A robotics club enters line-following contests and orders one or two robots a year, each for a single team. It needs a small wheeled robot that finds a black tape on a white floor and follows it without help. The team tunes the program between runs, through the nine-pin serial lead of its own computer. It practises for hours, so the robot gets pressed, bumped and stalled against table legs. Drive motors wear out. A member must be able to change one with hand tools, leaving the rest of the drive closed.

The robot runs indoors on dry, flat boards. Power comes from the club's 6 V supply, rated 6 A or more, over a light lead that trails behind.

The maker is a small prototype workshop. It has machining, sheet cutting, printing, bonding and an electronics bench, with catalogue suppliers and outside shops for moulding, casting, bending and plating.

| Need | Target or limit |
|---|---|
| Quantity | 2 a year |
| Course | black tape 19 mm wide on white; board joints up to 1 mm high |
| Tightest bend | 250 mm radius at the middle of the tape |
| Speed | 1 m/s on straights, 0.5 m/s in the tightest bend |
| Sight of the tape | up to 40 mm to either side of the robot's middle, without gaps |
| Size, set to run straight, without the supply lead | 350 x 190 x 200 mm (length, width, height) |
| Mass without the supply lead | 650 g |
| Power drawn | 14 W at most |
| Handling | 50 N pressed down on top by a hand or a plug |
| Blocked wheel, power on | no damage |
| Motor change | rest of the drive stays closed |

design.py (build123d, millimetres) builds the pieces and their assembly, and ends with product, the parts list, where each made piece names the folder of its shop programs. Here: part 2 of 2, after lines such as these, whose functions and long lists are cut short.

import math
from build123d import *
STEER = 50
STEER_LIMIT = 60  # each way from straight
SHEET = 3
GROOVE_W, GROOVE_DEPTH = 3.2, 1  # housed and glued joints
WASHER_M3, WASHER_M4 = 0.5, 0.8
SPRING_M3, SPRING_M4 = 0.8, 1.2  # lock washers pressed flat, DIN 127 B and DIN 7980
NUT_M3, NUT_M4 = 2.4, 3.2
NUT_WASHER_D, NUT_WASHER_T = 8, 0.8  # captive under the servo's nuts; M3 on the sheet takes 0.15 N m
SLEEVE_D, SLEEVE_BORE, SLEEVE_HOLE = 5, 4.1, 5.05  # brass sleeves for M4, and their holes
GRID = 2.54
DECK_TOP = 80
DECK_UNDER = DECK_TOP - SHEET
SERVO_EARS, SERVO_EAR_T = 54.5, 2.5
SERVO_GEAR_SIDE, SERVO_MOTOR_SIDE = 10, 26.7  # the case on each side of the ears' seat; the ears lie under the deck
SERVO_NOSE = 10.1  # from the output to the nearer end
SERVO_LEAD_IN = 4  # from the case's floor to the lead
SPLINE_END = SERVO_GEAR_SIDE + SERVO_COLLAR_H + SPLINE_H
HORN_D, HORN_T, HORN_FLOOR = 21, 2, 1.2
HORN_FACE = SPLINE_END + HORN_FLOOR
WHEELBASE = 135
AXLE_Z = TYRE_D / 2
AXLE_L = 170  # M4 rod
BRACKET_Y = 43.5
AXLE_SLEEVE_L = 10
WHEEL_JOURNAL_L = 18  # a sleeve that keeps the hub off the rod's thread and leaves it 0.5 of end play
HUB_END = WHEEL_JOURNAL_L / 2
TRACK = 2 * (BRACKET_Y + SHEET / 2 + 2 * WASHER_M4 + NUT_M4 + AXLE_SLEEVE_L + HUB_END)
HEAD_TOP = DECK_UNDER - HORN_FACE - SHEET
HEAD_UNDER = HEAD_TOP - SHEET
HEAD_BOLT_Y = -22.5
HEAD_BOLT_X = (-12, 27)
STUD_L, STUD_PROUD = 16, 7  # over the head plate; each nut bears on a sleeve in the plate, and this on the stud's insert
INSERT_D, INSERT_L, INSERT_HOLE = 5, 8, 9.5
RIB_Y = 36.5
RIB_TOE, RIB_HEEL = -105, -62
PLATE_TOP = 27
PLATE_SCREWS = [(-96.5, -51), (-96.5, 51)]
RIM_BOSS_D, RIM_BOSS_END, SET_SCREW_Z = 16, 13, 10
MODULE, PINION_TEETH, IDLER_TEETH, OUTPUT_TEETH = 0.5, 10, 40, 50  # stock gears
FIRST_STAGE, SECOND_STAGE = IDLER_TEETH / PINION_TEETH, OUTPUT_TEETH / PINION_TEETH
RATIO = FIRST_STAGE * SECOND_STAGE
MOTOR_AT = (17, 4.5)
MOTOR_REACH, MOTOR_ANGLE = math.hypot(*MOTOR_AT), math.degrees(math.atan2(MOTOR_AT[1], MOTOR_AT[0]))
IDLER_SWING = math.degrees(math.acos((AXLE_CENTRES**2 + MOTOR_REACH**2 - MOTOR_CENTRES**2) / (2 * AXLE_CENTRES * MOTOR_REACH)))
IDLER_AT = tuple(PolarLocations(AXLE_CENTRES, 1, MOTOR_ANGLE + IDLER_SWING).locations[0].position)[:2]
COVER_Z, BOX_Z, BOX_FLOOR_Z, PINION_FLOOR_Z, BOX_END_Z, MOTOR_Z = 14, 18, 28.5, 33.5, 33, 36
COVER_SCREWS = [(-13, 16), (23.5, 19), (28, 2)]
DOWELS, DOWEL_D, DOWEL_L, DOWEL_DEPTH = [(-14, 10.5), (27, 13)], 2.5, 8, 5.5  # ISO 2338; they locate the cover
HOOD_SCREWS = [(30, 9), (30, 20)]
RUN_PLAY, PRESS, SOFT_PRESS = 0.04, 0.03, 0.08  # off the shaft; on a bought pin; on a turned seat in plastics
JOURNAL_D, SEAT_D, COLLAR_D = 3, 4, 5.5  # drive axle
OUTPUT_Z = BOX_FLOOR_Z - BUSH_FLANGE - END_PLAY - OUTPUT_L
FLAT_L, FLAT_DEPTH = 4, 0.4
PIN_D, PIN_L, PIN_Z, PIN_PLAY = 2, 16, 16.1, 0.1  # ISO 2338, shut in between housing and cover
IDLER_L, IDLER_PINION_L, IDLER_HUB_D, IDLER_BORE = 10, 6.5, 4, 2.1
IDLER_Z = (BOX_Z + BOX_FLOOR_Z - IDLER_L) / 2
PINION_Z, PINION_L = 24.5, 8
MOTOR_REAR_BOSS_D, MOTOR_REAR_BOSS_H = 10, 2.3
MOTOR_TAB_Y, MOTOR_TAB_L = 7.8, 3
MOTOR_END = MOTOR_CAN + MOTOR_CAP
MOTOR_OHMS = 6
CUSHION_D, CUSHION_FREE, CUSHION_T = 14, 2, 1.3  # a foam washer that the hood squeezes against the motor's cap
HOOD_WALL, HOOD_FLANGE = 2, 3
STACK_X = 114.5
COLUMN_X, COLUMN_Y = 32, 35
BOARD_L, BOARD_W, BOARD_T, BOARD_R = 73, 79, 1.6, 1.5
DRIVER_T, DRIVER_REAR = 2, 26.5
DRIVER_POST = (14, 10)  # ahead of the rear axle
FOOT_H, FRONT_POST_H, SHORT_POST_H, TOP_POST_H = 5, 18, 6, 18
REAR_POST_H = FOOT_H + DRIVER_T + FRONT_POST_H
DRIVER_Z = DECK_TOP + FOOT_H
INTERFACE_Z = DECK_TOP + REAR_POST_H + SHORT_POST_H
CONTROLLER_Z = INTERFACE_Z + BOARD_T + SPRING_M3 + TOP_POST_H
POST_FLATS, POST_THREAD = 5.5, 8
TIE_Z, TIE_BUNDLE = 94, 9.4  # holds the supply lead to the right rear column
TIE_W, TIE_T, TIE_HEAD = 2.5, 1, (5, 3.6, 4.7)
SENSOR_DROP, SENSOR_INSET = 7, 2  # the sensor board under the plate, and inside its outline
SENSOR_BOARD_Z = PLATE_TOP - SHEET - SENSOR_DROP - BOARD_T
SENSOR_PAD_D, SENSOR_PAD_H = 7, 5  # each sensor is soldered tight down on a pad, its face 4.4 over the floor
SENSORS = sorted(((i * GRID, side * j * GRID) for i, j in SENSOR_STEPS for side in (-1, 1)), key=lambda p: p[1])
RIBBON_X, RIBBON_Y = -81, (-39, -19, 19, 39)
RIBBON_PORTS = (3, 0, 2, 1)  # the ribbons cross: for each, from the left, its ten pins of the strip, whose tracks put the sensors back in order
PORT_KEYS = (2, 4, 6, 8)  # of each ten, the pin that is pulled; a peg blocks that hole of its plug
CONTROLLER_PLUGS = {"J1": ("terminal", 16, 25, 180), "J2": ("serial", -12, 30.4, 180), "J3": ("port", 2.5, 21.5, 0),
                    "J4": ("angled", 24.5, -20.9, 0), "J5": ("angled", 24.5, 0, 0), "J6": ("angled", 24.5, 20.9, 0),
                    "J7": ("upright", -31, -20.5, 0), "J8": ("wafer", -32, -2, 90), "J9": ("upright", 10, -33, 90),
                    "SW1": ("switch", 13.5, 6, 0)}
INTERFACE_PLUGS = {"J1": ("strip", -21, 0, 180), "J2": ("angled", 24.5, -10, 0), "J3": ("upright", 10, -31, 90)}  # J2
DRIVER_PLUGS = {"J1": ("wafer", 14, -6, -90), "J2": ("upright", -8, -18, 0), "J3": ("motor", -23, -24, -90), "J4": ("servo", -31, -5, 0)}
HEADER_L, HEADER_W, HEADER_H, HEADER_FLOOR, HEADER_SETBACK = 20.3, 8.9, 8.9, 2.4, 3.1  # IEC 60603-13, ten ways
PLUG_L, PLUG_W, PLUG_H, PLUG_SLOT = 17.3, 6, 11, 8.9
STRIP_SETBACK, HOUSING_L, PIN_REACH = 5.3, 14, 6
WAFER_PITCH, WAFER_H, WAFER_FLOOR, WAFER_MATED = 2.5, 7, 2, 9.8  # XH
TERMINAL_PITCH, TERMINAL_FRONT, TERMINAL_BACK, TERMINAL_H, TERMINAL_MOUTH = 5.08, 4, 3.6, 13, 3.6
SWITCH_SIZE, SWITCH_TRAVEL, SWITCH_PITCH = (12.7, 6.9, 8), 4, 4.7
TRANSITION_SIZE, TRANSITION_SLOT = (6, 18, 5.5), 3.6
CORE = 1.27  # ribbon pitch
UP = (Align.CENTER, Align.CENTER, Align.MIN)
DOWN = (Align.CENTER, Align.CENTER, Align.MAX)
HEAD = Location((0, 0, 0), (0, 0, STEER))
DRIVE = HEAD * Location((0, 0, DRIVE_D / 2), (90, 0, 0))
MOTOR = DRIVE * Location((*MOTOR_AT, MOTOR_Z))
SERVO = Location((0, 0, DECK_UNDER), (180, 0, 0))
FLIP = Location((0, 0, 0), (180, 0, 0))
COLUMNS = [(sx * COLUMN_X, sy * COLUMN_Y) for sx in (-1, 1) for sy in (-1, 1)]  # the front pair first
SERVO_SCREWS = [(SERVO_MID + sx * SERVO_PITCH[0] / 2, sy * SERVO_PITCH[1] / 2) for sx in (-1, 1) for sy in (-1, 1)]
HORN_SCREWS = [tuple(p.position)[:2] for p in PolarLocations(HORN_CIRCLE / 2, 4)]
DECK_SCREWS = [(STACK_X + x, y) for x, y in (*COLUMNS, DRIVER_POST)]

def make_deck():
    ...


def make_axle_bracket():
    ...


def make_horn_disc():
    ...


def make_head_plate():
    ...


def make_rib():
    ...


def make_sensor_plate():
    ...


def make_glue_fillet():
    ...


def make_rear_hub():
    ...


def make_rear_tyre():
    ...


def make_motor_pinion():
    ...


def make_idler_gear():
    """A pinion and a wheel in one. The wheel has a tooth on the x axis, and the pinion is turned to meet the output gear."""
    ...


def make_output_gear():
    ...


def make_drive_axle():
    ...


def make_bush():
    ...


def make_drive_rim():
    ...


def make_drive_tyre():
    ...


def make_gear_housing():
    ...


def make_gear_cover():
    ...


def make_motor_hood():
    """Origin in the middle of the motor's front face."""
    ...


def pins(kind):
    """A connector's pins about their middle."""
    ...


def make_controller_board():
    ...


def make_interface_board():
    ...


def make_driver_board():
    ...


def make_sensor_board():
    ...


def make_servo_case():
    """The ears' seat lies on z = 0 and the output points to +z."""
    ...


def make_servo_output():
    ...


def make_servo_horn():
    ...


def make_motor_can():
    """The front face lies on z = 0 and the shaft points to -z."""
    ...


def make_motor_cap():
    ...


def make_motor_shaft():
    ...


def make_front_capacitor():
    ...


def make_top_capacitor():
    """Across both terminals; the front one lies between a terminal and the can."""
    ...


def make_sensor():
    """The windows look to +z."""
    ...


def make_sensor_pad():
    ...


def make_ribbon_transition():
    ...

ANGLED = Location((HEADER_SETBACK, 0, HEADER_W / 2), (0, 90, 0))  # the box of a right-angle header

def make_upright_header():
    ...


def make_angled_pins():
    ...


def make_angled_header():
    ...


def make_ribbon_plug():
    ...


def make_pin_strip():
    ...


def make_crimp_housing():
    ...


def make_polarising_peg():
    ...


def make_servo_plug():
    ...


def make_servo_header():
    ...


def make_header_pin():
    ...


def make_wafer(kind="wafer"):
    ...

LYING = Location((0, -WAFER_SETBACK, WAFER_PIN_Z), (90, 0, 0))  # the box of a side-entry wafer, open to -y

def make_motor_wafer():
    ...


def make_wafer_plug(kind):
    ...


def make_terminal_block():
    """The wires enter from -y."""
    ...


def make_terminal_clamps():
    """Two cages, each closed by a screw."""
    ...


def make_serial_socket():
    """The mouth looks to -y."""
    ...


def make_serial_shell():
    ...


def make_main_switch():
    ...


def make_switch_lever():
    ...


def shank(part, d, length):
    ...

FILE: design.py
def pan_head(d, high):
    with BuildPart() as head:
        Cylinder(d / 2, high, align=UP)
        fillet(head.edges().group_by(Axis.Z)[-1], high / 2)
        with Locations((0, 0, high)):  # cross recess
            Box(d / 2, d / 8, high, mode=Mode.SUBTRACT)
            Box(d / 8, d / 2, high, mode=Mode.SUBTRACT)
    return head.part


def hexagon(flats, high):
    with BuildPart() as prism:
        Cylinder(0.59 * flats, high, align=UP)
        chamfer(prism.edges().filter_by(GeomType.CIRCLE), 0.08 * flats)
        with BuildSketch():
            RegularPolygon(flats / 2, 6, major_radius=False)
        extrude(amount=high, mode=Mode.INTERSECT)
    return prism.part


def make_pan_screw(length):
    with BuildPart() as screw:  # ISO 7045, M3
        shank(screw, 3, length)
        add(pan_head(5.6, 2.4))
    return screw.part


def make_tapping_screw(length):
    tip = 1.8
    with BuildPart() as screw:  # 2.2, for plastics
        Cylinder(1.1, length - tip, align=DOWN)
        with Locations((0, 0, tip - length)):
            Cone(0.2, 1.1, tip, align=DOWN)
        add(pan_head(4.2, 1.8))
    return screw.part


def make_washer_screw(length, plain=WASHER_M3):
    """DIN 6900, M3: a lock washer and a plain one are captive under the head. The origin lies on the work."""
    with BuildPart() as screw:
        shank(screw, 3, length - plain - SPRING_M3)
        Cylinder(1.5, plain + SPRING_M3, align=UP)
        if plain:
            Cylinder(3.5, plain, align=UP)
        with Locations((0, 0, plain)):
            Cylinder(3.1, SPRING_M3, align=UP)
        with Locations((0, 0, plain + SPRING_M3)):
            add(pan_head(5.6, 2.4))
    return screw.part


def make_set_screw(d, length):
    with BuildPart() as screw:  # ISO 4026
        shank(screw, d, length)
        with BuildSketch():
            RegularPolygon(d / 4, 6, major_radius=False)
        extrude(amount=-2, mode=Mode.SUBTRACT)
    return screw.part


def make_insert():
    with BuildPart() as insert:  # M4, set with heat
        Cylinder(INSERT_D / 2, INSERT_L, align=DOWN)
        Hole(2)
    return insert.part


def make_nut(d, flats, high):
    with BuildPart() as nut:  # ISO 4032
        add(hexagon(flats, high))
        Hole(d / 2)
    return nut.part


def make_washer_nut():
    with BuildPart() as nut:  # M3, with a captive washer
        Cylinder(NUT_WASHER_D / 2, NUT_WASHER_T, align=UP)
        with Locations((0, 0, NUT_WASHER_T)):
            add(hexagon(5.5, NUT_M3))
        Hole(1.5)
    return nut.part


def make_lock_nut(d, flats, high):
    with BuildPart() as nut:  # ISO 10511
        Cylinder(0.47 * flats, high, align=UP)
        fillet(nut.edges().group_by(Axis.Z)[-1], 0.2 * d)
        add(hexagon(flats, 0.8 * d))
        Hole(d / 2)
    return nut.part


def make_spring_washer(bore_d, outside, thick):
    with BuildPart() as washer:
        Cylinder(outside / 2, thick, align=UP)
        Hole(bore_d / 2)
        with Locations(Location((outside / 2, 0, thick / 2), (30, 0, 0))):  # the slanting split
            Box(outside - bore_d + 1, 0.25, 4 * thick, mode=Mode.SUBTRACT)
    return washer.part


def make_cable_tie():
    """Drawn round a bundle on the z axis, its tail cut off at the head."""
    r = TIE_BUNDLE / 2
    with BuildPart() as tie:
        with BuildSketch():
            Circle(r + TIE_T)
            Rectangle(r + TIE_T, r + TIE_T, align=Align.MIN)
            Circle(r, mode=Mode.SUBTRACT)
            Rectangle(r, r, align=Align.MIN, mode=Mode.SUBTRACT)
        extrude(amount=TIE_W / 2, both=True)
        with Locations((r, r + TIE_T / 2, 0)):
            Box(TIE_HEAD[1], TIE_HEAD[0], TIE_HEAD[2], align=(Align.MIN, Align.CENTER, Align.CENTER))
    return tie.part


def make_sleeve(bore_d, outside, length):
    with BuildPart() as sleeve:  # washers and plain spacers
        Cylinder(outside / 2, length, align=UP)
        Hole(bore_d / 2)
    return sleeve.part


def make_rod(d, length):
    with BuildPart() as rod:
        Cylinder(d / 2, length, align=DOWN)
        chamfer(rod.edges().filter_by(GeomType.CIRCLE), 0.1 * d)
    return rod.part


def make_pin(d, length):
    with BuildPart() as pin:  # ISO 2338
        Cylinder(d / 2, length, align=UP)
        chamfer(pin.edges().filter_by(GeomType.CIRCLE), 0.2)
    return pin.part


def make_standoff(length, depth=None):
    """M3: tapped at both ends, or tapped to depth and with a stud of 6."""
    with BuildPart() as standoff:
        if depth:
            shank(standoff, 3, 6)
        add(hexagon(POST_FLATS, length))
        with Locations(*[(0, 0, z) for z in ((length,) if depth else (0, length))]):
            Hole(1.5, depth or POST_THREAD)
    return standoff.part


# ---------------------------------------------------------------- places

CONTROLLER = Location((STACK_X, 0, CONTROLLER_Z + BOARD_T))
INTERFACE = Location((STACK_X, 0, INTERFACE_Z + BOARD_T))
DRIVER = Location((STACK_X, 0, DRIVER_Z + DRIVER_T))
SENSOR_SIDE = HEAD * Location((0, 0, SENSOR_BOARD_Z))
SEATED = Location((0, 0, HEADER_FLOOR))


def on(face, plugs, reference):
    kind, x, y, angle = plugs[reference]
    return face * Location((x, y, 0), (0, 0, angle))


def every(kind):
    """The places of all connectors of one kind in the stack, from the top board down."""
    boards = ((CONTROLLER, CONTROLLER_PLUGS), (INTERFACE, INTERFACE_PLUGS), (DRIVER, DRIVER_PLUGS))
    return [on(face, plugs, reference) for face, plugs in boards for reference in plugs if plugs[reference][0] == kind]


def on_axle(side, y):
    """On the rear axle at y from the middle, with z pointing outward; side -1 is the left."""
    return Location((WHEELBASE, side * y, AXLE_Z), (-90 * side, 0, 0))


SIDES = (-1, 1)
RIBBON_PLUGS = [place * SEATED for place in every("upright")] + [every("angled")[k] * ANGLED * SEATED for k in (0, 3)]
HOUSINGS = [every("strip")[0] * Location((STRIP_SETBACK, (1.5 - k) * 5 * GRID, GRID), (0, 90, 0)) for k in range(4)]
POWER_PLUGS = [place * Location((0, 0, WAFER_FLOOR)) for place in every("wafer")]
MOTOR_PLUG = every("motor")[0] * LYING * Location((0, 0, WAFER_FLOOR))
SERVO_PLUG = every("servo")[0] * Location((0, 0, GRID))
TRANSITIONS = [SENSOR_SIDE * Location((RIBBON_X, y, 0)) * FLIP for y in RIBBON_Y]
BRACKET_OUT, BRACKET_IN = BRACKET_Y + SHEET / 2, BRACKET_Y - SHEET / 2
TIE_POST = (STACK_X + COLUMN_X, COLUMN_Y)
TIE_OFFSET = math.sqrt((TIE_BUNDLE / 2) ** 2 - POST_FLATS**2 / 12) - POST_FLATS / 2  # the strap bears on two of the column's edges
OUTPUT_TURN = MOTOR_ANGLE + IDLER_SWING  # a tooth points at the idler, and a gap of the idler's pinion meets it
IDLER_PINION_TURN = OUTPUT_TURN + 180 + 180 / PINION_TEETH
IDLER_WHEEL_TURN = math.degrees(math.atan2(MOTOR_AT[1] - IDLER_AT[1], MOTOR_AT[0] - IDLER_AT[0]))
MOTOR_PINION_TURN = IDLER_WHEEL_TURN + 180 + 180 / PINION_TEETH

# ---------------------------------------------------------------- cables

GREY, RED_CORE, BLACK_CORE, WHITE_CORE = "#a3a69b plastic", "#a02424 plastic", "black plastic", "#ece6da plastic"
RIBBON = [RED_CORE] + 9 * [GREY]
SENSOR_COLOURS = [RIBBON] + 3 * [RIBBON[::-1]]  # the outer left ribbon has its red core on pin 10, the others on pin 1
SERVO_CORE, POWER_CORE, HOOKUP_WIRE = 1.3, 1.4, 1.8
SUPPLY_LAY = 28  # one turn of the twisted pair


def heading(place, direction=(0, 0, 1)):
    return (place * Location(direction)).position - place.position


def side_by_side(count, pitch):
    return [(0, ((count - 1) / 2 - k) * pitch) for k in range(count)]


def outlet(body, place, cores, depth):
    """Where a lead leaves a connector along z: for each core its end, depth inside, and its place in the mouth."""
    ends = [[(place * Location((x, y, z))).position for z in (-depth, 0)] for x, y in cores]
    return {"body": body, "out": heading(place), "across": heading(place, (0, 1, 0)), "cores": ends}


def way(deck, head=()):
    """A lead's stations, each x, y, z and, for a flat lead, the degrees that it has twisted since the last one."""
    return [(body, (place * Location(row[:3])).position, sum(row[3:])) for body, place, rows in (("head", HEAD, head), ("deck", Location(), deck)) for row in rows]


def tangents(points, first, last):
    legs = [b - a for a, b in zip(points, points[1:])]
    return [first, *[(a.normalized() * b.length + b.normalized() * a.length).normalized() for a, b in zip(legs, legs[1:])], last]


def middle(end):
    return sum((mouth for inside, mouth in end["cores"]), Vector()) / len(end["cores"])


def lead(start, stations, end, colours, d):
    """The cores of one lead, side by side from one outlet to another. An end that is None lies beyond the last station."""
    points = [point for body, point, twist in stations]
    last = -end["out"] if end else (points[-1] - points[-2]).normalized()
    along = tangents([middle(start), *points, *([middle(end)] if end else [])], start["out"], last)[1:]
    across, sideways = start["across"], []
    for (body, point, twist), ahead in zip(stations, along):
        across = (across - ahead * across.dot(ahead)).normalized().rotate(Axis((0, 0, 0), ahead), twist)
        sideways.append(across)
    cables = []
    for k, (colour, (_, offset)) in enumerate(zip(colours, side_by_side(len(colours), d))):
        run = [(start["body"], point) for point in start["cores"][k]]
        run += [(body, point + side * offset) for (body, point, twist), side in zip(stations, sideways)]
        if end:
            run += [(end["body"], point) for point in reversed(end["cores"][k if across.dot(end["across"]) > 0 else -1 - k])]
        ahead = [start["out"], *tangents([point for body, point in run[1:-1 if end else None]], start["out"], last), last]
        cables.append({"d": d, "finish": colour, "through": [
            [body, [round(v, 2) for v in point], [round(v, 3) for v in direction]] for (body, point), direction in zip(run, ahead)]})
    return cables


def twisted(stations, lay):
    """The same way in quarter turns."""
    curve = Spline(*[point for body, point, twist in stations])
    quarters = round(4 * curve.length / lay)
    return [("deck", curve @ (k / quarters), 90 if k else 0) for k in range(quarters + 1)]


TEN = side_by_side(10, CORE)
QUARTER = Location((0, 0, 0), (0, 0, 90))
SENSOR_ENDS = [outlet("head", place * Location((TRANSITION_SIZE[0] / 2, 0, TRANSITION_SLOT), (180, 90, 0)), TEN, TRANSITION_SIZE[0] / 2)
               for place in TRANSITIONS]
HOUSING_ENDS = [outlet("deck", place * Location((0, 0, HOUSING_L)), pins("upright"), HOUSING_L - PIN_REACH) for place in HOUSINGS]
PLUG_ENDS = [outlet("deck", place * Location((side * PLUG_W / 2, 0, PLUG_SLOT), (0, 90 * side, 0)), TEN, PLUG_W)
             for place, side in zip(RIBBON_PLUGS, (-1, -1, -1, 1, 1, 1))]
POWER_ENDS = [outlet("deck", place * Location((0, 0, WAFER_MATED - WAFER_FLOOR)) * QUARTER.inverse(), side_by_side(4, WAFER_PITCH), 2) for place in POWER_PLUGS]
SERVO_END = outlet("deck", Location((-SERVO_NOSE, 0, DECK_UNDER + SERVO_MOTOR_SIDE - SERVO_LEAD_IN), (0, -90, 0)), side_by_side(3, SERVO_CORE), 1.5)
SERVO_PLUG_END = outlet("deck", SERVO_PLUG * Location((0, 0, HOUSING_L)), pins("servo"), HOUSING_L - PIN_REACH)
MOTOR_ENDS = [outlet("deck", MOTOR_PLUG * Location((0, 0, WAFER_MATED - WAFER_FLOOR)), [pole], 2) for pole in pins("motor")]
SUPPLY_MOUTH = every("terminal")[0] * Location((0, -TERMINAL_FRONT, TERMINAL_MOUTH), (90, 0, 0)) * QUARTER
POLES, STRIPPED = side_by_side(2, TERMINAL_PITCH), 6
TAB_ENDS = [outlet("head", MOTOR * Location((0, y, MOTOR_END + MOTOR_TAB_L + HOOKUP_WIRE / 2), (-90, 0, 0)), [(0, 0)], 1) for y in (MOTOR_TAB_Y, -MOTOR_TAB_Y)]

OUTER_LEFT = way(head=[(-70, -39, 12.5, -50), (-62, -38.5, 17, -55), (-54, -37, 22, -41), (-40, -29.5, 26.5, 72), (-34, -13.5, 33, -6),
                       (-38.5, -2.5, 39, -16), (-42, 6.5, 48.5, -10), (-40.5, 9.5, 66, 18), (-37, 7, 82, 4), (-29.5, -1.5, 98.5, -10),
                       (-26, -12.5, 114.5, -4)],
                 deck=[(22, 15.5, 115, -20), (22.5, 16, 109, 6), (35.5, 23.5, 96.5, 34), (50, 24.5, 98, 2), (61.5, 19, 101, -6)])
INNER_LEFT = way(head=[(-65.5, -18.5, 8.5, -2), (-54, -18, 7, 4), (-50, -18.5, 12.5, 6), (-51, -19, 17.5, 2), (-56.5, -21, 23.5, -2),
                       (-60, -23, 30.5, 4), (-54, -25.5, 45, 32), (-44.5, -17, 51.5, 50), (-36, -6, 58.5, -32), (-28, -2.5, 74, -40),
                       (-25.5, -7.5, 98, -50)],
                 deck=[(19, -6, 107.5, -18), (33.5, -18.5, 112, -16), (58, -19.5, 108, 4)])
INNER_RIGHT = way(head=[(-67.5, 19.5, 16, 4), (-63, 20.5, 23.5, 22), (-65.5, 17, 34, 70), (-67, -0.5, 38, 14), (-61, -15.5, 36.5, 56),
                        (-53, -18.5, 36, -8), (-43.5, -1.5, 35.5, -16), (-41, 15, 38.5, 6), (-48.5, 28, 36, 18), (-60.5, 29.5, 36, 28),
                        (-63.5, 20.5, 47.5, 20), (-52, 17.5, 67.5, 28), (-40.5, 22.5, 81.5, 10), (-34, 28, 90, -8), (-3, 25, 92.5, 6)],
                  deck=[(1, 18, 105.5, 18), (18, 23.5, 114.5, 14), (29.5, 18.5, 113, -2), (42.5, 10.5, 103.5, 2), (52, 7, 102, 20),
                        (59.5, 6.5, 104.5, 4)])
OUTER_RIGHT = way(head=[(-65.5, 35, 13, 20), (-61, 33.5, 14.5, -4), (-51.5, 18, 26.5, -20), (-49.5, 18, 34, 4), (-46.5, 16.5, 50.5, -2),
                        (-40.5, 17.5, 66, -6), (-32.5, 19.5, 81.5, -2), (-26, 19, 91, 2)],
                  deck=[(-10.5, 13.5, 89.5, -44), (4, 17.5, 90, -10), (24.5, 16, 88.5, 4), (39, 7.5, 87, 24), (50, -3.5, 84, 30),
                        (58, -9.5, 82, 14), (68.5, -14.5, 84.5, 6), (70, -15, 89.5, 0), (66, -12, 96, 2), (60.5, -9, 99.5, 6),
                        (57.5, -7, 104, 6), (61, -6, 112, 12)])

DRIVE_BUS = way(deck=[(71.5, -20.5, 151.5, -10), (77.5, -23.5, 158.5, -10), (90.5, -30.5, 152.5, -10), (103.5, -38.5, 147, 30),
                      (117, -48.5, 138, 16), (133, -52.5, 125.5, 56), (150.5, -48, 116.5, -38), (157.5, -37, 110, -16),
                      (152.5, -24.5, 105, 2), (137.5, -20.5, 106, 44), (125.5, -19, 105, 16), (117.5, -18, 101, -2)])
LINE_BUS = way(deck=[(161, -23, 124.5, 6), (164, -26.5, 110.5, 6), (163.5, -27, 95, 14), (171, -33, 80.5, 30), (177, -32, 68.5, 6),
                     (174, -23, 62, 2), (167.5, -15.5, 68, 10), (161.5, -12, 84.5, 22), (156, -10.5, 100.5, 18)])
LEVEL_BUS = way(deck=[(124.5, -42.5, 140.5, 2), (124.5, -44.5, 132.5, -2), (124.5, -40.5, 126.5, 0)])
POWER_LEAD = way(deck=[(79, -3, 150, 12), (68.5, -18.5, 148, 80), (70.5, -28, 145, 4), (77.5, -37.5, 143, -6), (92, -42.5, 140, -6),
                       (115, -47, 130.5, -8), (137.5, -46.5, 117.5, -4), (149, -41.5, 106.5, 2), (153, -31.5, 98, 6), (149.5, -18, 97, 14),
                       (140.5, -9, 104, 20), (134, -7, 104, -4)])
SERVO_LEAD = way(deck=[(-18, -0.5, 99, 0), (-29.5, -3, 98, 2), (-38, -3.5, 108, -2), (-26.5, -1, 119.5, 0), (-8.5, -0.5, 121, 2),
                       (8.5, -1.5, 122, 6), (23, -4, 118.5, 8), (35, -9.5, 108.5, 24), (36, -16.5, 99, 26), (33, -12, 90, 18),
                       (34.5, -2.5, 90.5, 10), (44, 1.5, 94.5, -12), (56, 2.5, 96, -12), (69.5, -1.5, 104.5, -2), (73, -2.5, 108.5, -16),
                       (80, -4, 109, -22)])
MOTOR_BLACK = way(head=[(15.5, -65.5, 29.5), (13.5, -64, 40), (11.5, -56.5, 52.5), (8, -46.5, 61), (-2.5, -31.5, 59)],
                  deck=[(-2, -14.5, 78), (0, -14, 83.5), (9, -14, 96.5), (23, -15, 106.5), (38, -20.5, 106.5), (55, -25, 104),
                        (69, -26, 93)])
MOTOR_RED = way(head=[(15, -56.5, 50), (9, -43.5, 61), (0, -31, 59)],
                deck=[(-0.5, -13.5, 74.5), (3, -15, 82.5), (8.5, -17.5, 100), (21.5, -19, 109), (36, -24, 109), (52.5, -28, 107.5),
                      (62, -25.5, 101.5), (71, -23, 92.5)])
SUPPLY_LEAD = way(deck=[(131, 39, 136), (134, 48, 126), (141, 45, 111), (146, 40.5, 101), (146.5, 39.6, TIE_Z), (147.5, 43, 87.5), (150, 50, 79),
                        (150, 51, 66), (148.5, 50.5, 48), (148, 50, 26), (152, 50, 9), (167, 56, 2.5), (187, 80, 2), (228, 110, 2), (273, 139, 2), (316, 167, 2),
                        (370, 170, 2), (440, 163, 2)])

# Every lead runs from each pin to the pin of the same number
CABLES = [
    *[core for start, stations, port, colours in zip(SENSOR_ENDS, (OUTER_LEFT, INNER_LEFT, INNER_RIGHT, OUTER_RIGHT), RIBBON_PORTS, SENSOR_COLOURS)
      for core in lead(start, stations, HOUSING_ENDS[port], colours, CORE)],
    *lead(PLUG_ENDS[0], DRIVE_BUS, PLUG_ENDS[3], RIBBON, CORE),
    *lead(PLUG_ENDS[1], LEVEL_BUS, PLUG_ENDS[2], RIBBON, CORE),
    *lead(PLUG_ENDS[4], LINE_BUS, PLUG_ENDS[5], RIBBON, CORE),
    *lead(POWER_ENDS[0], POWER_LEAD, POWER_ENDS[1], RIBBON[3::-1], POWER_CORE),
    *lead(SERVO_END, SERVO_LEAD, SERVO_PLUG_END, [WHITE_CORE, RED_CORE, BLACK_CORE], SERVO_CORE),
    *lead(TAB_ENDS[1], MOTOR_BLACK, MOTOR_ENDS[1], [BLACK_CORE], HOOKUP_WIRE),
    *lead(TAB_ENDS[0], MOTOR_RED, MOTOR_ENDS[0], [RED_CORE], HOOKUP_WIRE),
    *lead(outlet("deck", SUPPLY_MOUTH, POLES, STRIPPED), twisted(SUPPLY_LEAD, SUPPLY_LAY), None, [RED_CORE, BLACK_CORE], HOOKUP_WIRE),
]


if __name__ == "__main__":
    screw_6, screw_20 = make_pan_screw(6), make_pan_screw(20)
    screw_10, screw_12, screw_16 = (make_washer_screw(length) for length in (10, 12, 16))
    washer_nut, nut_m4, foot = make_washer_nut(), make_nut(4, 7, NUT_M4), make_nut(3, POST_FLATS, FOOT_H)
    washer_m4 = make_sleeve(4.3, 9, WASHER_M4)
    spacer, axle_sleeve = make_sleeve(3.2, 6, SENSOR_DROP), make_sleeve(4.3, 8, AXLE_SLEEVE_L)
    wheel_journal, stud_sleeve = make_sleeve(SLEEVE_BORE, SLEEVE_D, WHEEL_JOURNAL_L), make_sleeve(SLEEVE_BORE, SLEEVE_D, SHEET)
    spring_m3, spring_m4 = make_spring_washer(3.1, 6.2, SPRING_M3), make_spring_washer(4.1, 7, SPRING_M4)
    lock_nut_m3, lock_nut_m4 = make_lock_nut(3, 5.5, 4), make_lock_nut(4, 7, 5)
    tapping_screw, horn_screw = make_tapping_screw(9.5), make_tapping_screw(8)
    stud, insert, dowel = make_set_screw(4, STUD_L), make_insert(), make_pin(DOWEL_D, DOWEL_L)
    front_post, rear_post = make_standoff(FRONT_POST_H), make_standoff(REAR_POST_H)
    short_post, top_post = make_standoff(SHORT_POST_H, 4.5), make_standoff(TOP_POST_H, 6)
    bracket, hub, tyre, rib, fillet_bead, bush = make_axle_bracket(), make_rear_hub(), make_rear_tyre(), make_rib(), make_glue_fillet(), make_bush()
    sensor, sensor_pad, transition = make_sensor(), make_sensor_pad(), make_ribbon_transition()
    upright_header, angled_header, angled_pins = make_upright_header(), make_angled_header(), make_angled_pins()
    ribbon_plug, housing, wafer, power_plug = make_ribbon_plug(), make_crimp_housing(), make_wafer(), make_wafer_plug("wafer")
    peg, header_pin = make_polarising_peg(), make_header_pin()
    horn_place = HEAD * SERVO
    under_deck = [Location((x, y, DECK_UNDER)) * FLIP for x, y in DECK_SCREWS]
    under_head = [HEAD * Location((x, HEAD_BOLT_Y, HEAD_UNDER)) for x in HEAD_BOLT_X]
    assembly = Compound(children=[
        Location((0, 0, DECK_UNDER)) * make_deck(),  # Deck-1
        *[Location((WHEELBASE, side * BRACKET_Y + SHEET / 2, AXLE_Z), (90, 0, 0)) * bracket for side in SIDES],  # Axle bracket
        on_axle(-1, AXLE_L / 2) * make_rod(4, AXLE_L),  # Rear axle-1
        *[on_axle(side, y) * washer_m4 for y in (BRACKET_IN - WASHER_M4, BRACKET_OUT, TRACK / 2 - HUB_END - WASHER_M4, TRACK / 2 + HUB_END) for side in SIDES],  # Washer M4
        *[on_axle(side, BRACKET_IN - WASHER_M4 - SPRING_M4) * spring_m4 for side in SIDES],  # Spring washer M4
        *[on_axle(side, y) * nut_m4 for y in (BRACKET_IN - WASHER_M4 - SPRING_M4 - NUT_M4, BRACKET_OUT + WASHER_M4) for side in SIDES],  # Nut M4
        *[on_axle(side, BRACKET_OUT + WASHER_M4 + NUT_M4) * axle_sleeve for side in SIDES],  # Axle sleeve
        *[on_axle(side, TRACK / 2 - HUB_END) * wheel_journal for side in SIDES],  # Wheel journal
        *[on_axle(side, TRACK / 2) * hub for side in SIDES],  # Rear hub
        *[on_axle(side, TRACK / 2) * tyre for side in SIDES],  # Rear tyre
        *[on_axle(side, TRACK / 2 + HUB_END + WASHER_M4) * lock_nut_m4 for side in SIDES],  # Lock nut M4
        SERVO * make_servo_case(),  # Servo case-1
        *[SERVO * Location((x, y, SERVO_EAR_T)) * screw_12 for x, y in SERVO_SCREWS],  # Washer screw M3x12
        *[Location((x, -y, DECK_TOP), (0, 0, 90)) * washer_nut for x, y in SERVO_SCREWS],  # Washer nut M3
        horn_place * make_servo_output(),  # Servo output-1
        horn_place * make_servo_horn(),  # Servo horn-1
        horn_place * Location((0, 0, HORN_FACE)) * make_washer_screw(6, plain=0),  # Washer screw M3x6-1
        HEAD * Location((0, 0, HEAD_TOP)) * make_horn_disc(),  # Horn disc-1
        HEAD * Location((0, 0, HEAD_UNDER)) * make_head_plate(),  # Head plate-1
        *[HEAD * Location((x, y, HEAD_TOP + SHEET + HORN_T)) * horn_screw for x, y in HORN_SCREWS],  # Horn screw
        *[HEAD * Location((0, side * RIB_Y + SHEET / 2, PLATE_TOP - GROOVE_DEPTH), (90, 0, 0)) * rib for side in SIDES],  # Rib
        HEAD * Location((0, 0, PLATE_TOP)) * make_sensor_plate(),  # Sensor plate-1
        *[HEAD * Location((RIB_TOE, side * RIB_Y, PLATE_TOP)) * fillet_bead for side in SIDES],  # Glue fillet
        SENSOR_SIDE * make_sensor_board(),  # Sensor board-1
        *[SENSOR_SIDE * Location((x, y, 0)) * FLIP * sensor_pad for x, y in SENSORS],  # Sensor pad
        *[SENSOR_SIDE * Location((x, y, -SENSOR_PAD_H)) * FLIP * sensor for x, y in SENSORS],  # Reflective sensor
        *[place * transition for place in TRANSITIONS],  # Ribbon transition
        *[SENSOR_SIDE * Location((x, y, BOARD_T)) * spacer for x, y in PLATE_SCREWS],  # Spacer
        *[HEAD * Location((x, y, PLATE_TOP)) * screw_20 for x, y in PLATE_SCREWS],  # Screw M3x20
        *[SENSOR_SIDE * Location((x, y, 0)) * FLIP * lock_nut_m3 for x, y in PLATE_SCREWS],  # Lock nut M3
        DRIVE * make_gear_housing(),  # Gear housing-1
        DRIVE * make_gear_cover(),  # Gear cover-1
        DRIVE * Location((0, 0, BOX_FLOOR_Z)) * FLIP * bush,  # Bush-1
        DRIVE * Location((0, 0, BOX_Z)) * bush,  # Bush-2
        DRIVE * Location((*IDLER_AT, PIN_Z)) * make_pin(PIN_D, PIN_L),  # Idler pin-1
        *[DRIVE * Location((x, y, BOX_Z + DOWEL_DEPTH - DOWEL_L)) * dowel for x, y in DOWELS],  # Dowel
        *[DRIVE * Location((x, y, COVER_Z)) * FLIP * tapping_screw for x, y in COVER_SCREWS],  # Tapping screw
        *[DRIVE * Location((x, y, MOTOR_Z + HOOD_FLANGE)) * tapping_screw for x, y in HOOD_SCREWS],  # Tapping screw
        *[place * insert for place in under_head],  # Insert M4
        *[place * Location((0, 0, SHEET + STUD_PROUD)) * stud for place in under_head],  # Head stud
        *[place * stud_sleeve for place in under_head],  # Stud sleeve
        *[place * Location((0, 0, SHEET)) * nut_m4 for place in under_head],  # Nut M4
        MOTOR * make_motor_can(),  # Motor can-1
        MOTOR * make_motor_cap(),  # Motor cap-1
        MOTOR * make_motor_shaft(),  # Motor shaft-1
        MOTOR * Location((0, 0, MOTOR_END)) * make_sleeve(MOTOR_REAR_BOSS_D, CUSHION_D, CUSHION_FREE),  # Motor cushion-1
        MOTOR * make_motor_hood(),  # Motor hood-1
        MOTOR * make_front_capacitor(),  # Front capacitor-1
        MOTOR * make_top_capacitor(),  # Top capacitor-1
        DRIVE * Location((*MOTOR_AT, PINION_Z), (0, 0, MOTOR_PINION_TURN)) * make_motor_pinion(),  # Motor pinion-1
        DRIVE * Location((*IDLER_AT, IDLER_Z), (0, 0, IDLER_WHEEL_TURN)) * make_idler_gear(),  # Idler gear-1
        DRIVE * Location((0, 0, OUTPUT_Z), (0, 0, OUTPUT_TURN)) * make_output_gear(),  # Output gear-1
        DRIVE * make_drive_axle(),  # Drive axle-1
        DRIVE * make_drive_rim(),  # Drive rim-1
        DRIVE * make_drive_tyre(),  # Drive tyre-1
        DRIVE * Location((FLAT_DEPTH - (JOURNAL_D - RUN_PLAY) / 2 - 6, 0, SET_SCREW_Z), (0, -90, 0)) * make_set_screw(3, 6),  # Set screw-1
        *[Location((STACK_X + x, y, DECK_TOP)) * foot for x, y in (*COLUMNS[:2], DRIVER_POST)],  # Foot standoff
        *[place * screw_16 for place in (*under_deck[:2], under_deck[4])],  # Washer screw M3x16
        *[place * screw_10 for place in under_deck[2:4]],  # Washer screw M3x10
        DRIVER * Location(DRIVER_POST) * lock_nut_m3,  # Lock nut M3-3
        *[DRIVER * Location((x, y, 0)) * front_post for x, y in COLUMNS[:2]],  # Front standoff
        *[Location((STACK_X + x, y, DECK_TOP)) * rear_post for x, y in COLUMNS[2:]],  # Rear standoff
        *[Location((STACK_X + x, y, DECK_TOP + REAR_POST_H), (0, 0, 30)) * short_post for x, y in COLUMNS],  # Short standoff
        *[INTERFACE * Location((x, y, 0)) * spring_m3 for x, y in COLUMNS],  # Spring washer M3
        *[INTERFACE * Location((x, y, SPRING_M3)) * top_post for x, y in COLUMNS],  # Brass standoff
        *[CONTROLLER * Location((x, y, 0)) * screw_6 for x, y in COLUMNS],  # Screw M3x6
        Location((STACK_X, 0, DRIVER_Z)) * make_driver_board(),  # Driver board-1

        Location((STACK_X, 0, INTERFACE_Z)) * make_interface_board(),  # Interface board-1
        Location((STACK_X, 0, CONTROLLER_Z)) * make_controller_board(),  # Controller board-1
        *[place * upright_header for place in every("upright")],  # Upright header
        *[place * angled_header for place in every("angled")],  # Angled header
        *[place * angled_pins for place in every("angled")],  # Angled header pins
        *[place * ribbon_plug for place in RIBBON_PLUGS],  # Ribbon plug
        every("strip")[0] * make_pin_strip(),  # Pin strip-1
        *[place * housing for place in HOUSINGS],  # Crimp housing
        *[place * Location(pins("upright")[key - 1]) * peg for place, key in zip(HOUSINGS, PORT_KEYS)],  # Polarising peg
        every("port")[0] * make_wafer("port"),  # Port wafer-1
        *[place * wafer for place in every("wafer")],  # Wafer
        *[place * power_plug for place in POWER_PLUGS],  # Power plug
        every("servo")[0] * make_servo_header(),  # Servo header-1
        *[every("servo")[0] * Location(at) * header_pin for at in pins("servo")],  # Header pin
        SERVO_PLUG * make_servo_plug(),  # Servo plug-1
        every("terminal")[0] * make_terminal_block(),  # Terminal block-1
        every("terminal")[0] * make_terminal_clamps(),  # Terminal clamps-1
        every("motor")[0] * make_motor_wafer(),  # Motor wafer-1
        MOTOR_PLUG * make_wafer_plug("motor"),  # Motor plug-1
        Location((TIE_POST[0], TIE_POST[1] + TIE_OFFSET, TIE_Z), (0, 0, -45)) * make_cable_tie(),  # Cable tie-1
        every("serial")[0] * make_serial_socket(),  # Serial socket-1
        every("serial")[0] * make_serial_shell(),  # Serial shell-1
        every("switch")[0] * make_main_switch(),  # Main switch-1
        every("switch")[0] * make_switch_lever(),  # Switch lever-1
    ])

    def copies(piece, *numbers):
        return [f"{piece}-{n}" for n in numbers or (1,)]

    def upto(n):
        return range(1, n + 1)

    def made(folder, material, finish):
        return {"folder": folder, "material": material, "finish": finish}

    def unit(name, material, finish, grams, **more):
        return {"bought": name, "material": material, "finish": finish, "grams": grams, **more}

    def thread(male, z0, z1):
        return {"male": male, "d": 3, "pitch": 0.5, "from": [0, 0, z0], "to": [0, 0, z1]}

    def pairs(first, second, how):
        return [[a, b, how] for a, b in zip(first, second * len(first) if len(second) == 1 else second)]

    def put(names, side=None, travel=30):
        return {"put": names, **({"from": list(side), "travel": travel} if side else {})}

    def each(names, side, travel=30):
        return [put([name], side, travel) for name in names]

    ABOVE, BELOW, LEFT, RIGHT, AHEAD, BEHIND = (0, 0, 1), (0, 0, -1), (0, -1, 0), (0, 1, 0), (-1, 0, 0), (1, 0, 0)
    MOTOR_SIDE, WHEEL_SIDE = list(heading(DRIVE)), list(heading(DRIVE, BELOW))
    SERVO_NAME = "RC servo 40 x 20 x 37 with round horn, output on two ball bearings, 180 deg, 6 V 1 A, 0.4 N m"  # the horn's four holes are drilled out
    MOTOR_NAME = "flat-sided brush motor, frame 130, 6 V, 1 A and 3.6 mN m at stall, 12500 rpm"
    ANGLED_NAME = "box header 2x5, 2.54 mm, right angle"
    HEADER_NAME = "pin header, male 1x3, 2.54 mm pitch"
    TERMINAL_NAME = "screw terminal for boards, 2 poles at 5.08 mm, 10 A"
    WHEEL_NAME = "model-aircraft wheel 97 x 30, foam tyre on a moulded hub, for a 5 mm axle"
    SERIAL_NAME = "D-sub socket DE-9, right angle, for boards"
    SWITCH_NAME = "slide switch for boards, one pole, 3 A, 4 mm travel"
    WHITE, BLACK, CREAM = "#e6e4d8 plastic", "black plastic", "#d9c9a0 plastic"
    MOTOR_RPM, MOTOR_TORQUE, MOTOR_STALL, EFFICIENCY = 12500, 0.0007, 0.0036, 0.85
    STALL_SHARE = MOTOR_OHMS / (MOTOR_OHMS + 1.1)  # what bridge, fuse and leads leave of the stall current

    product = {
        "name": "Tricycle line follower",
        "yearly": 2,  # hand-built for contests
        "pieces": {
            "Deck": made("deck", "HIPS", WHITE),
            "Axle bracket": made("axle_bracket", "HIPS", WHITE),
            "Horn disc": made("horn_disc", "HIPS", WHITE),
            "Head plate": made("head_plate", "HIPS", WHITE),
            "Rib": made("rib", "HIPS", WHITE),
            "Sensor plate": made("sensor_plate", "HIPS", WHITE),
            "Gear housing": made("gear_housing", "ABS", BLACK),
            "Gear cover": made("gear_cover", "ABS", BLACK),
            "Motor hood": made("motor_hood", "PA12", BLACK),
            "Drive axle": made("drive_axle", "alloy steel 42CrMo4", "blackened steel"),  # bar bought quenched and tempered
            "Drive rim": {**made("drive_rim", "ABS", BLACK), "threads": [
                {"male": False, "d": 3, "pitch": 0.5, "from": [-RIM_BOSS_D / 2, 0, SET_SCREW_Z], "to": [-JOURNAL_D / 2, 0, SET_SCREW_Z]}]},
            "Controller board": made("controller_board", "FR4", "#17451c plastic"),
            "Interface board": made("interface_board", "FR4", "#17451c plastic"),
            "Driver board": made("driver_board", "FR4", "#a39a4a plastic"),
            "Sensor board": made("sensor_board", "FR4", "#a39a4a plastic"),
            "Rear hub": unit(WHEEL_NAME, "pa66", "white plastic", 14),
            "Rear tyre": unit(WHEEL_NAME, "foam", "black rubber", 25),
            "Wheel journal": unit("spacer sleeve M4 x 18, bore 4.1, outside 5, brass", "brass", "brass", 1),
            "Stud sleeve": unit("spacer sleeve M4 x 3, bore 4.1, outside 5, brass", "brass", "brass", 0.16),
            "Motor pinion": unit("stock pinion, module 0.5, 10 teeth, 8 long, tight on a 2 mm shaft", "brass", "brass", 1.1),
            "Idler gear": unit("stock double spur gear, module 0.5, 40 and 10 teeth, loose on a 2 mm pin", "pa66", "white plastic", 1.2),
            "Output gear": unit("stock spur gear, module 0.5, 50 teeth, bore 4, with hub", "pom", "white plastic", 2.2),
            "Bush": unit("flanged plain bush 3 x 4.5 x 5, flange 7.5, plastic", "filled pa6 with solid lubricant", "dark grey plastic", 0.09),
            "Motor cushion": unit("foam rubber washer 10 x 14 x 2", "foam", "black rubber", 0.03),
            "Drive tyre": unit("rubber tyre 44 x 16 for a rim of 33, 45 Shore A", "rubber NR", "black rubber", 11),
            "Glue fillet": unit("hot-melt glue", "EVA", "#dcd8c4 plastic", 0.3),
            "Servo case": unit(SERVO_NAME, "pa6, glass-filled", BLACK, 38.8),  # a unit's material is that of its outside
            "Servo output": unit(SERVO_NAME, "brass", "brass", 1.2, threads=[thread(False, SPLINE_END, SPLINE_END - 6)]),
            "Servo horn": unit(SERVO_NAME, "pom", "white plastic", 1.5),
            "Motor can": unit(MOTOR_NAME, "steel", "zinc steel", 15),
            "Motor cap": unit(MOTOR_NAME, "pa66", "#c4c6bc plastic", 1.4),
            "Motor shaft": unit(MOTOR_NAME, "steel", "steel", 0.7),
            "Front capacitor": unit("ceramic disc capacitor 100 nF 50 V, tinned leads", "ceramic, tinned copper", "#c8781e plastic", 0.2),
            "Top capacitor": unit("ceramic disc capacitor 100 nF 50 V, tinned leads", "ceramic, tinned copper", "#c8781e plastic", 0.2),
            "Reflective sensor": unit("reflective optical sensor CNY70", "pc", BLACK, 0.5),
            "Sensor pad": unit("component mounting pad for four leads at 2.54, 7 x 5, nylon", "pa66", BLACK, 0.2),
            "Ribbon transition": unit("IDC board connector 2x5 for ribbon cable, 2.54 mm", "pbt", BLACK, 0.8),
            "Upright header": unit("box header 2x5, 2.54 mm, upright", "pbt", BLACK, 1.2),
            "Angled header": unit(ANGLED_NAME, "pbt", BLACK, 0.9),
            "Angled header pins": unit(ANGLED_NAME, "brass", "gold", 0.6),
            "Ribbon plug": unit("IDC socket plug 2x5, 2.54 mm, keyed", "pbt", BLACK, 1.2),
            "Pin strip": unit("pin header, male 2x20, 2.54 mm pitch, right angle", "pbt", BLACK, 3),
            "Crimp housing": unit("crimp plug 2x5, 2.54 mm", "pa66", CREAM, 1.2),
            "Polarising peg": unit("polarising peg for 2.54 mm crimp housings", "pa66", "white plastic", 0.01),
            "Port wafer": unit("wire-to-board header XH, 5 poles, 2.5 mm, 3 A", "pa66", CREAM, 0.6),
            "Wafer": unit("wire-to-board header XH, 4 poles, 2.5 mm, 3 A", "pa66", CREAM, 0.5),
            "Power plug": unit("crimp plug XH, 4 poles, 2.5 mm, 3 A, keyed", "pa66", BLACK, 0.4),
            "Servo header": unit(HEADER_NAME, "pbt", BLACK, 0.08),
            "Header pin": unit(HEADER_NAME, "brass", "gold", 0.04),
            "Servo plug": unit("servo plug, 3 poles, 2.54 mm", "pa66", BLACK, 0.4),
            "Terminal block": unit(TERMINAL_NAME, "pa66", "#d8dad2 plastic", 0.5),
            "Terminal clamps": unit(TERMINAL_NAME, "brass, tinned", "tin", 1.2),
            "Motor wafer": unit("wire-to-board header XH, 2 poles, 2.5 mm, 3 A, side entry", "pa66", "#d8dad2 plastic", 0.3),
            "Motor plug": unit("crimp plug XH, 2 poles, 2.5 mm, 3 A, keyed", "pa66", "#d8dad2 plastic", 0.2),
            "Serial socket": unit(SERIAL_NAME, "pbt", BLACK, 5),
            "Serial shell": unit(SERIAL_NAME, "steel", "zinc steel", 4),
            "Main switch": unit(SWITCH_NAME, "steel", BLACK, 1.5),
            "Switch lever": unit(SWITCH_NAME, "pom", BLACK, 0.3),
            "Front standoff": unit("hex standoff M3 x 18, tapped at both ends, nickel-plated brass", "brass", "nickel", 3.3,
                                   threads=[thread(False, 0, POST_THREAD), thread(False, FRONT_POST_H, FRONT_POST_H - POST_THREAD)]),
            "Rear standoff": unit("hex standoff M3 x 25, tapped at both ends, nickel-plated brass", "brass", "nickel", 4.9,
                                  threads=[thread(False, 0, POST_THREAD), thread(False, REAR_POST_H, REAR_POST_H - POST_THREAD)]),
            "Short standoff": unit("hex standoff M3 x 6 with stud, nickel-plated brass", "brass", "nickel", 1.4,
                                   threads=[thread(True, 0, -6), thread(False, SHORT_POST_H, SHORT_POST_H - 4.5)]),
            "Brass standoff": unit("hex standoff M3 x 18 with stud, brass", "brass", "brass", 4,
                                   threads=[thread(True, 0, -6), thread(False, TOP_POST_H, TOP_POST_H - 6)]),
            "Foot standoff": unit("hex standoff M3 x 5, tapped through, nickel-plated brass", "brass", "nickel", 0.8, threads=[thread(False, 0, FOOT_H)]),
            "Spacer": unit("round spacer M3 x 7, bore 3.2, outside 6, nylon", "pa66", "white plastic", 0.16),
            **{f"Washer screw M3x{length}": unit(f"pan head screw M3x{length}, cross recess, with captive lock washer and plain washer, DIN 6900", "zinc steel", "zinc steel",
                                                 round(0.6 + 0.045 * length, 1), threads=[thread(True, 0, WASHER_M3 + SPRING_M3 - length)]) for length in (10, 12, 16)},
            "Washer screw M3x6": unit("pan head screw M3x6, cross recess, with captive lock washer, DIN 6900", "zinc steel", "zinc steel", 0.8,
                                      threads=[thread(True, 0, SPRING_M3 - 6)]),
            "Washer nut M3": unit("hexagon nut M3 with captive conical lock washer 8 x 0.8", "zinc steel", "zinc steel", 0.6, threads=[thread(False, 0, NUT_WASHER_T + NUT_M3)]),
            "Axle sleeve": unit("round spacer M4 x 10, bore 4.3, outside 8, nylon", "pa66", "white plastic", 0.4),
            "Spring washer M3": unit("spring lock washer M3, DIN 127 B, 3.1 x 6.2 x 0.8", "zinc steel", "zinc steel", 0.11),
            "Spring washer M4": unit("spring lock washer M4, DIN 7980, square section, 4.1 x 7 x 1.2", "zinc steel", "zinc steel", 0.2),
            "Cable tie": unit("cable tie 2.5 x 100, nylon, 80 N", "pa66", BLACK, 0.3, flexible=True),
            "Rear axle": {"bought": "ROD M4x170"},
            "Idler pin": {"bought": "ISO2338 2x16"},
            "Dowel": {"bought": "ISO2338 2.5x8"},
            "Insert M4": {"bought": "INSERT M4x8"},
            "Head stud": {"bought": "ISO4026 M4x16", "finish": "zinc steel"},  # set and nutted with a cyanoacrylate thread lock made for plastics, never an anaerobic one
            "Set screw": {"bought": "ISO4026 M3x6"},  # with a nylon locking patch
            "Tapping screw": {"bought": "TAPPING 2.2x9.5"},
            "Horn screw": {"bought": "TAPPING 2.2x8"},
            **{f"Screw M3x{length}": {"bought": f"ISO7045 M3x{length}"} for length in (6, 20)},
            "Nut M4": {"bought": "ISO4032 M4"},
            "Lock nut M3": {"bought": "ISO10511 M3"},
            "Lock nut M4": {"bought": "ISO10511 M4"},
            "Washer M4": {"bought": "ISO7089 M4"},
        },
        "bodies": {
            "deck": ["Deck-1"],
            "head": ["Servo output-1", "Servo horn-1", "Washer screw M3x6-1", "Horn disc-1", "Head plate-1", "Sensor plate-1", "Sensor board-1",
                     "Gear housing-1", "Gear cover-1", "Idler pin-1", "Motor can-1", "Motor cap-1", "Motor cushion-1", "Motor hood-1", "Front capacitor-1", "Top capacitor-1",
                     *copies("Horn screw", *upto(4)), *copies("Tapping screw", *upto(5)), *copies("Rib", 1, 2), *copies("Glue fillet", 1, 2), *copies("Bush", 1, 2),
                     *copies("Sensor pad", *upto(8)), *copies("Reflective sensor", *upto(8)), *copies("Ribbon transition", *upto(4)),
                     *copies("Spacer", 1, 2), *copies("Screw M3x20", 1, 2), *copies("Lock nut M3", 1, 2), *copies("Dowel", 1, 2),
                     *copies("Insert M4", 1, 2), *copies("Head stud", 1, 2), *copies("Stud sleeve", 1, 2), *copies("Nut M4", 5, 6)],
            "drive wheel": ["Drive axle-1", "Output gear-1", "Drive rim-1", "Drive tyre-1", "Set screw-1"],
            "idler": ["Idler gear-1"],
            "rotor": ["Motor shaft-1", "Motor pinion-1"],
            "left wheel": ["Rear hub-1", "Rear tyre-1"],
            "right wheel": ["Rear hub-2", "Rear tyre-2"],
            "switch lever": ["Switch lever-1"],
        },
        "joins": [
            *pairs(copies("Axle bracket", 1, 2), ["Deck-1"], "glue"),  # sheet to sheet: solvent cement
            *pairs([*copies("Rib", 1, 2), "Horn disc-1"], ["Head plate-1"], "glue"),
            *pairs(copies("Rib", 1, 2), ["Sensor plate-1"], "glue"),
            *pairs(copies("Glue fillet", 1, 2), ["Sensor plate-1"], "glue"),
            *pairs(copies("Glue fillet", 1, 2), copies("Rib", 1, 2), "glue"),
            ["Drive tyre-1", "Drive rim-1", "glue"],
            ["Bush-1", "Gear housing-1", "press"], ["Bush-2", "Gear cover-1", "press"],
            *pairs([*copies("Dowel", 1, 2), *copies("Insert M4", 1, 2)], ["Gear housing-1"], "press"),
            ["Output gear-1", "Drive axle-1", "press"], ["Motor pinion-1", "Motor shaft-1", "press"],  # the axle's seat is knurled
            ["Cable tie-1", "Rear standoff-2", "tie"],
            ["Front capacitor-1", "Motor can-1", "solder"], ["Front capacitor-1", "Motor cap-1", "solder"], ["Top capacitor-1", "Motor cap-1", "solder"],
            *pairs([*copies("Reflective sensor", *upto(8)), *copies("Ribbon transition", *upto(4))], ["Sensor board-1"], "solder"),
            *pairs([*copies("Upright header", 1, 2), *copies("Angled header pins", 1, 2, 3), "Port wafer-1", "Wafer-1", "Terminal clamps-1", "Serial socket-1", "Main switch-1"],
                   ["Controller board-1"], "solder"),
            *pairs(["Upright header-3", "Angled header pins-4", "Pin strip-1"], ["Interface board-1"], "solder"),
            *pairs(["Upright header-4", "Wafer-2", "Motor wafer-1", *copies("Header pin", 1, 2, 3)], ["Driver board-1"], "solder"),
            # The rest are plugged: spring contacts grip the pins, and a hand pulls them off
            *pairs(copies("Ribbon plug", *upto(6)), [*copies("Upright header", *upto(4)), *copies("Angled header pins", 1, 4)], "press"),
            *pairs(copies("Crimp housing", *upto(4)), ["Pin strip-1"], "press"),
            *pairs(copies("Polarising peg", *upto(4)), copies("Crimp housing", *upto(4)), "press"),
            *pairs([*copies("Power plug", 1, 2), "Motor plug-1"], [*copies("Wafer", 1, 2), "Motor wafer-1"], "press"),
            *pairs(copies("Header pin", 1, 2, 3), ["Servo plug-1"], "press"),
        ],
        "joints": [
            {"name": "steering", "type": "hinge", "on": "deck", "moves": "head", "at": [0, 0, HEAD_TOP], "axis": [0, 0, 1],
             "range": [-STEER_LIMIT - STEER, STEER_LIMIT - STEER]},  # the controller's limits; the servo's own stops lie at 90 each way
            {"name": "drive", "type": "hinge", "on": "head", "moves": "drive wheel", "at": list(DRIVE.position), "axis": MOTOR_SIDE},
            {"name": "idler", "type": "hinge", "on": "head", "moves": "idler", "at": list((DRIVE * Location((*IDLER_AT, IDLER_Z + IDLER_L / 2))).position), "axis": MOTOR_SIDE},
            {"name": "rotor", "type": "hinge", "on": "head", "moves": "rotor", "at": list(MOTOR.position), "axis": MOTOR_SIDE},
            {"name": "left wheel", "type": "hinge", "on": "deck", "moves": "left wheel", "at": [WHEELBASE, -TRACK / 2, AXLE_Z], "axis": LEFT},
            {"name": "right wheel", "type": "hinge", "on": "deck", "moves": "right wheel", "at": [WHEELBASE, TRACK / 2, AXLE_Z], "axis": LEFT},
            {"name": "main switch", "type": "slide", "on": "deck", "moves": "switch lever", "at": list(every("switch")[0].position), "axis": BEHIND,
             "range": [0, SWITCH_TRAVEL], "holds_by": ["Switch lever-1", "Main switch-1"]},
        ],
        "couples": [
            {"follows": "idler", "drive": "drive", "ratio": -SECOND_STAGE, "between": ["Idler gear-1", "Output gear-1"]},
            {"follows": "rotor", "drive": "idler", "ratio": -FIRST_STAGE, "between": ["Motor pinion-1", "Idler gear-1"]},
        ],
        "drives": [  # the servo is rated at a third of its stall
            {"joint": "steering", "by": ["Servo case-1", "Servo output-1"], "rated": 0.13, "peak": 0.4, "speed": 315},
            {"joint": "drive", "by": ["Motor can-1", "Motor shaft-1"], "rated": round(MOTOR_TORQUE * RATIO * EFFICIENCY, 3),
             "peak": round(MOTOR_STALL * STALL_SHARE * RATIO * EFFICIENCY, 3), "speed": round(MOTOR_RPM * 6 / RATIO)},
        ],
        "rolls": {"along": AHEAD, "wheels": [["left wheel", "Rear tyre-1"], ["right wheel", "Rear tyre-2"], ["drive", "Drive tyre-1"]], "driven_by": "drive"},
        # Rails. 6 V from a supply outside that gives 6 A or more, enough to blow the 2.5 A quick fuse; the robot takes 2.1 A at most. It comes
        # over the twisted pair to the controller's terminal, through the main switch, the fuse and a series transistor that blocks a
        # reversed supply, and over the four-core power lead to the driver. 5 V 0.3 A from the controller's LF50 for the ATmega32, the
        # interface and the sensors (line bus). All ten-way headers have 5 V, if any, on pin 2 and ground on pin 10 alone.
        # Drive motor, 0.85 A at stall and 0.28 A at its rating: a bridge of four transistors on the driver, and a self-resetting fuse that
        # holds 0.3 A and trips at 0.6 A; red and black leads with a keyed plug. The bridge's inputs come over the drive bus.
        # Servo, 1 A at stall: 6 V at the driver's servo header, pulses over the drive bus, its own three-core lead.
        # Eight CNY70, A0 to A7 from the left, two to a keyed sensor ribbon: to the interface's 74HC14 and on over the line bus, and as levels
        # over the level bus to the ATmega32's converter. The main switch is the stop: it cuts both drives.
        "cables": CABLES,
        "order": [  # each lead goes in with its plugs; the motor's plug comes up through the deck's hole
            {"group": "rear axle", "steps": [
                put(["Rear axle-1"]),
                *[step for n, side in ((1, LEFT), (2, RIGHT)) for step in each(
                    [f"Nut M4-{n}", f"Spring washer M4-{n}", f"Washer M4-{n}", f"Axle bracket-{n}", f"Washer M4-{n + 2}", f"Nut M4-{n + 2}"], side, 60)]]},
            *[{"group": f"wheel {n}", "steps": [put([f"Rear hub-{n}", f"Rear tyre-{n}"])]} for n in (1, 2)],
            {"group": "drive wheel", "steps": [put(["Drive rim-1"]), put(["Drive tyre-1"], WHEEL_SIDE)]},
            {"group": "output shaft", "steps": [put(["Drive axle-1"]), put(["Output gear-1"], MOTOR_SIDE)]},
            {"group": "cover", "steps": [put(["Gear cover-1"]), put(["Bush-2"], MOTOR_SIDE)]},
            {"group": "motor", "steps": [
                put(["Motor can-1", "Motor cap-1", "Motor shaft-1"]), put(["Motor pinion-1"], WHEEL_SIDE), put(["Motor cushion-1"], MOTOR_SIDE)]},
            {"group": "gearbox", "steps": [
                put(["Gear housing-1"]), *[put(copies(piece, 1, 2), ABOVE) for piece in ("Insert M4", "Head stud", "Stud sleeve")],
                put(["Bush-1", *copies("Dowel", 1, 2)], WHEEL_SIDE),
                *each(["Idler pin-1", "Idler gear-1", "@output shaft", "@cover"], WHEEL_SIDE, 40), put(copies("Tapping screw", 1, 2, 3), WHEEL_SIDE),
                *each(["@motor", "Motor hood-1"], MOTOR_SIDE, 40), put(copies("Tapping screw", 4, 5), MOTOR_SIDE, 40),
                put(["Top capacitor-1"], MOTOR_SIDE), put(["Front capacitor-1"], heading(HEAD, AHEAD))]},
            {"group": "sensor bar", "steps": [
                put(["Sensor board-1"]), put([*copies("Sensor pad", *upto(8)), *copies("Ribbon transition", *upto(4))], BELOW),
                put(copies("Reflective sensor", *upto(8)), BELOW)]},
            {"group": "head", "steps": [
                put(["Sensor plate-1"]), put(copies("Rib", 1, 2), ABOVE), {"put": copies("Glue fillet", 1, 2), "in_place": "poured"},
                *each(["Head plate-1", "Horn disc-1", "Servo horn-1"], ABOVE), put(copies("Horn screw", *upto(4)), ABOVE),
                put(["@gearbox"], BELOW, 60), put(copies("Nut M4", 5, 6), ABOVE),
                put(copies("Screw M3x20", 1, 2), ABOVE), put(copies("Spacer", 1, 2), BELOW), put(["@sensor bar"], BELOW), put(copies("Lock nut M3", 1, 2), BELOW)]},
            *[{"group": f"sensor plug {n}", "steps": [put([f"Crimp housing-{n}"]), put([f"Polarising peg-{n}"], BEHIND, 10)]} for n in upto(4)],
            {"group": "driver", "steps": [
                put(["Driver board-1"]), put(["Upright header-4", "Wafer-2", "Motor wafer-1"], ABOVE), put(["Servo header-1", *copies("Header pin", 1, 2, 3)], ABOVE)]},
            {"group": "interface", "steps": [
                put(["Interface board-1"]), put(["Upright header-3", "Pin strip-1"], ABOVE), put(["Angled header-4", "Angled header pins-4"], ABOVE)]},
            {"group": "controller", "steps": [
                put(["Controller board-1"]), put([*copies("Upright header", 1, 2), "Port wafer-1", "Wafer-1"], ABOVE),
                *[put([f"Angled header-{n}", f"Angled header pins-{n}"], ABOVE) for n in (1, 2, 3)],
                put(["Terminal block-1", "Terminal clamps-1"], ABOVE), put(["Serial socket-1", "Serial shell-1"], ABOVE), put(["Main switch-1", "Switch lever-1"], ABOVE)]},
            put(["Deck-1"]), put(["@rear axle"], BELOW),
            put(["Servo case-1", "Servo output-1"], BELOW, 40), put(copies("Washer screw M3x12", *upto(4)), BELOW), put(copies("Washer nut M3", *upto(4)), ABOVE),
            *[step for n in upto(3) for step in (put([f"Washer screw M3x16-{n}"], BELOW), put([f"Foot standoff-{n}"], ABOVE))],
            put(["@driver"], ABOVE), put([*copies("Front standoff", 1, 2), "Lock nut M3-3"], ABOVE),
            *[step for n in (1, 2) for step in (put([f"Rear standoff-{n}"], ABOVE), put([f"Washer screw M3x10-{n}"], BELOW))],
            put(["Ribbon plug-4", "Power plug-2", "Servo plug-1"], ABOVE), put(copies("Short standoff", *upto(4)), ABOVE),
            put(["@interface"], ABOVE), put(copies("Spring washer M3", *upto(4)), ABOVE), put(copies("Brass standoff", *upto(4)), ABOVE),
            put(["Ribbon plug-3"], ABOVE), put(["@controller"], ABOVE), put(copies("Screw M3x6", *upto(4)), ABOVE),
            put([*copies("Ribbon plug", 1, 2), "Power plug-1"], ABOVE), put(copies("Ribbon plug", 5, 6), BEHIND),
            {"put": ["Cable tie-1"], "in_place": "tied"},
            *each(["@head", "Washer screw M3x6-1"], BELOW, 40),  # with the servo at its middle and the head straight
            {"put": ["@drive wheel"], "path": [list(heading(DRIVE, BELOW) * 10), [0, 0, -50]]}, put(["Set screw-1"], heading(HEAD, AHEAD)),
            *each([*[f"@sensor plug {n}" for n in upto(4)], "Motor plug-1"], AHEAD, 15),
            *[step for n, side in ((1, LEFT), (2, RIGHT)) for step in each(
                [f"Axle sleeve-{n}", f"Washer M4-{n + 4}", f"Wheel journal-{n}", f"@wheel {n}", f"Washer M4-{n + 6}", f"Lock nut M4-{n}"], side, 50)],
        ],
        "show": [
            {"move": {"steering": -STEER}, "seconds": 0.9},
            {"move": {"drive": 150}, "seconds": 1, "steady": True},
            {"move": {"steering": -STEER - 20, "drive": 270}, "seconds": 0.8, "steady": True},
            {"move": {"steering": -STEER + 20, "drive": 480}, "seconds": 1.4, "steady": True},
            {"move": {"steering": -STEER, "drive": 600}, "seconds": 0.8, "steady": True},
            {"move": {"steering": 0}, "seconds": 1},
        ],
        "spec": {"grams": 530, "volts": 6, "watts": 14,
                 "loads": [{"on": "Servo case-1", "newtons": 50, "way": BELOW}, {"on": "Controller board-1", "newtons": 50, "way": BELOW},  # a hand, a plug
                           {"joint": "drive", "newton_metres": round(MOTOR_STALL * RATIO, 3)}]},  # the wheel is blocked
    }
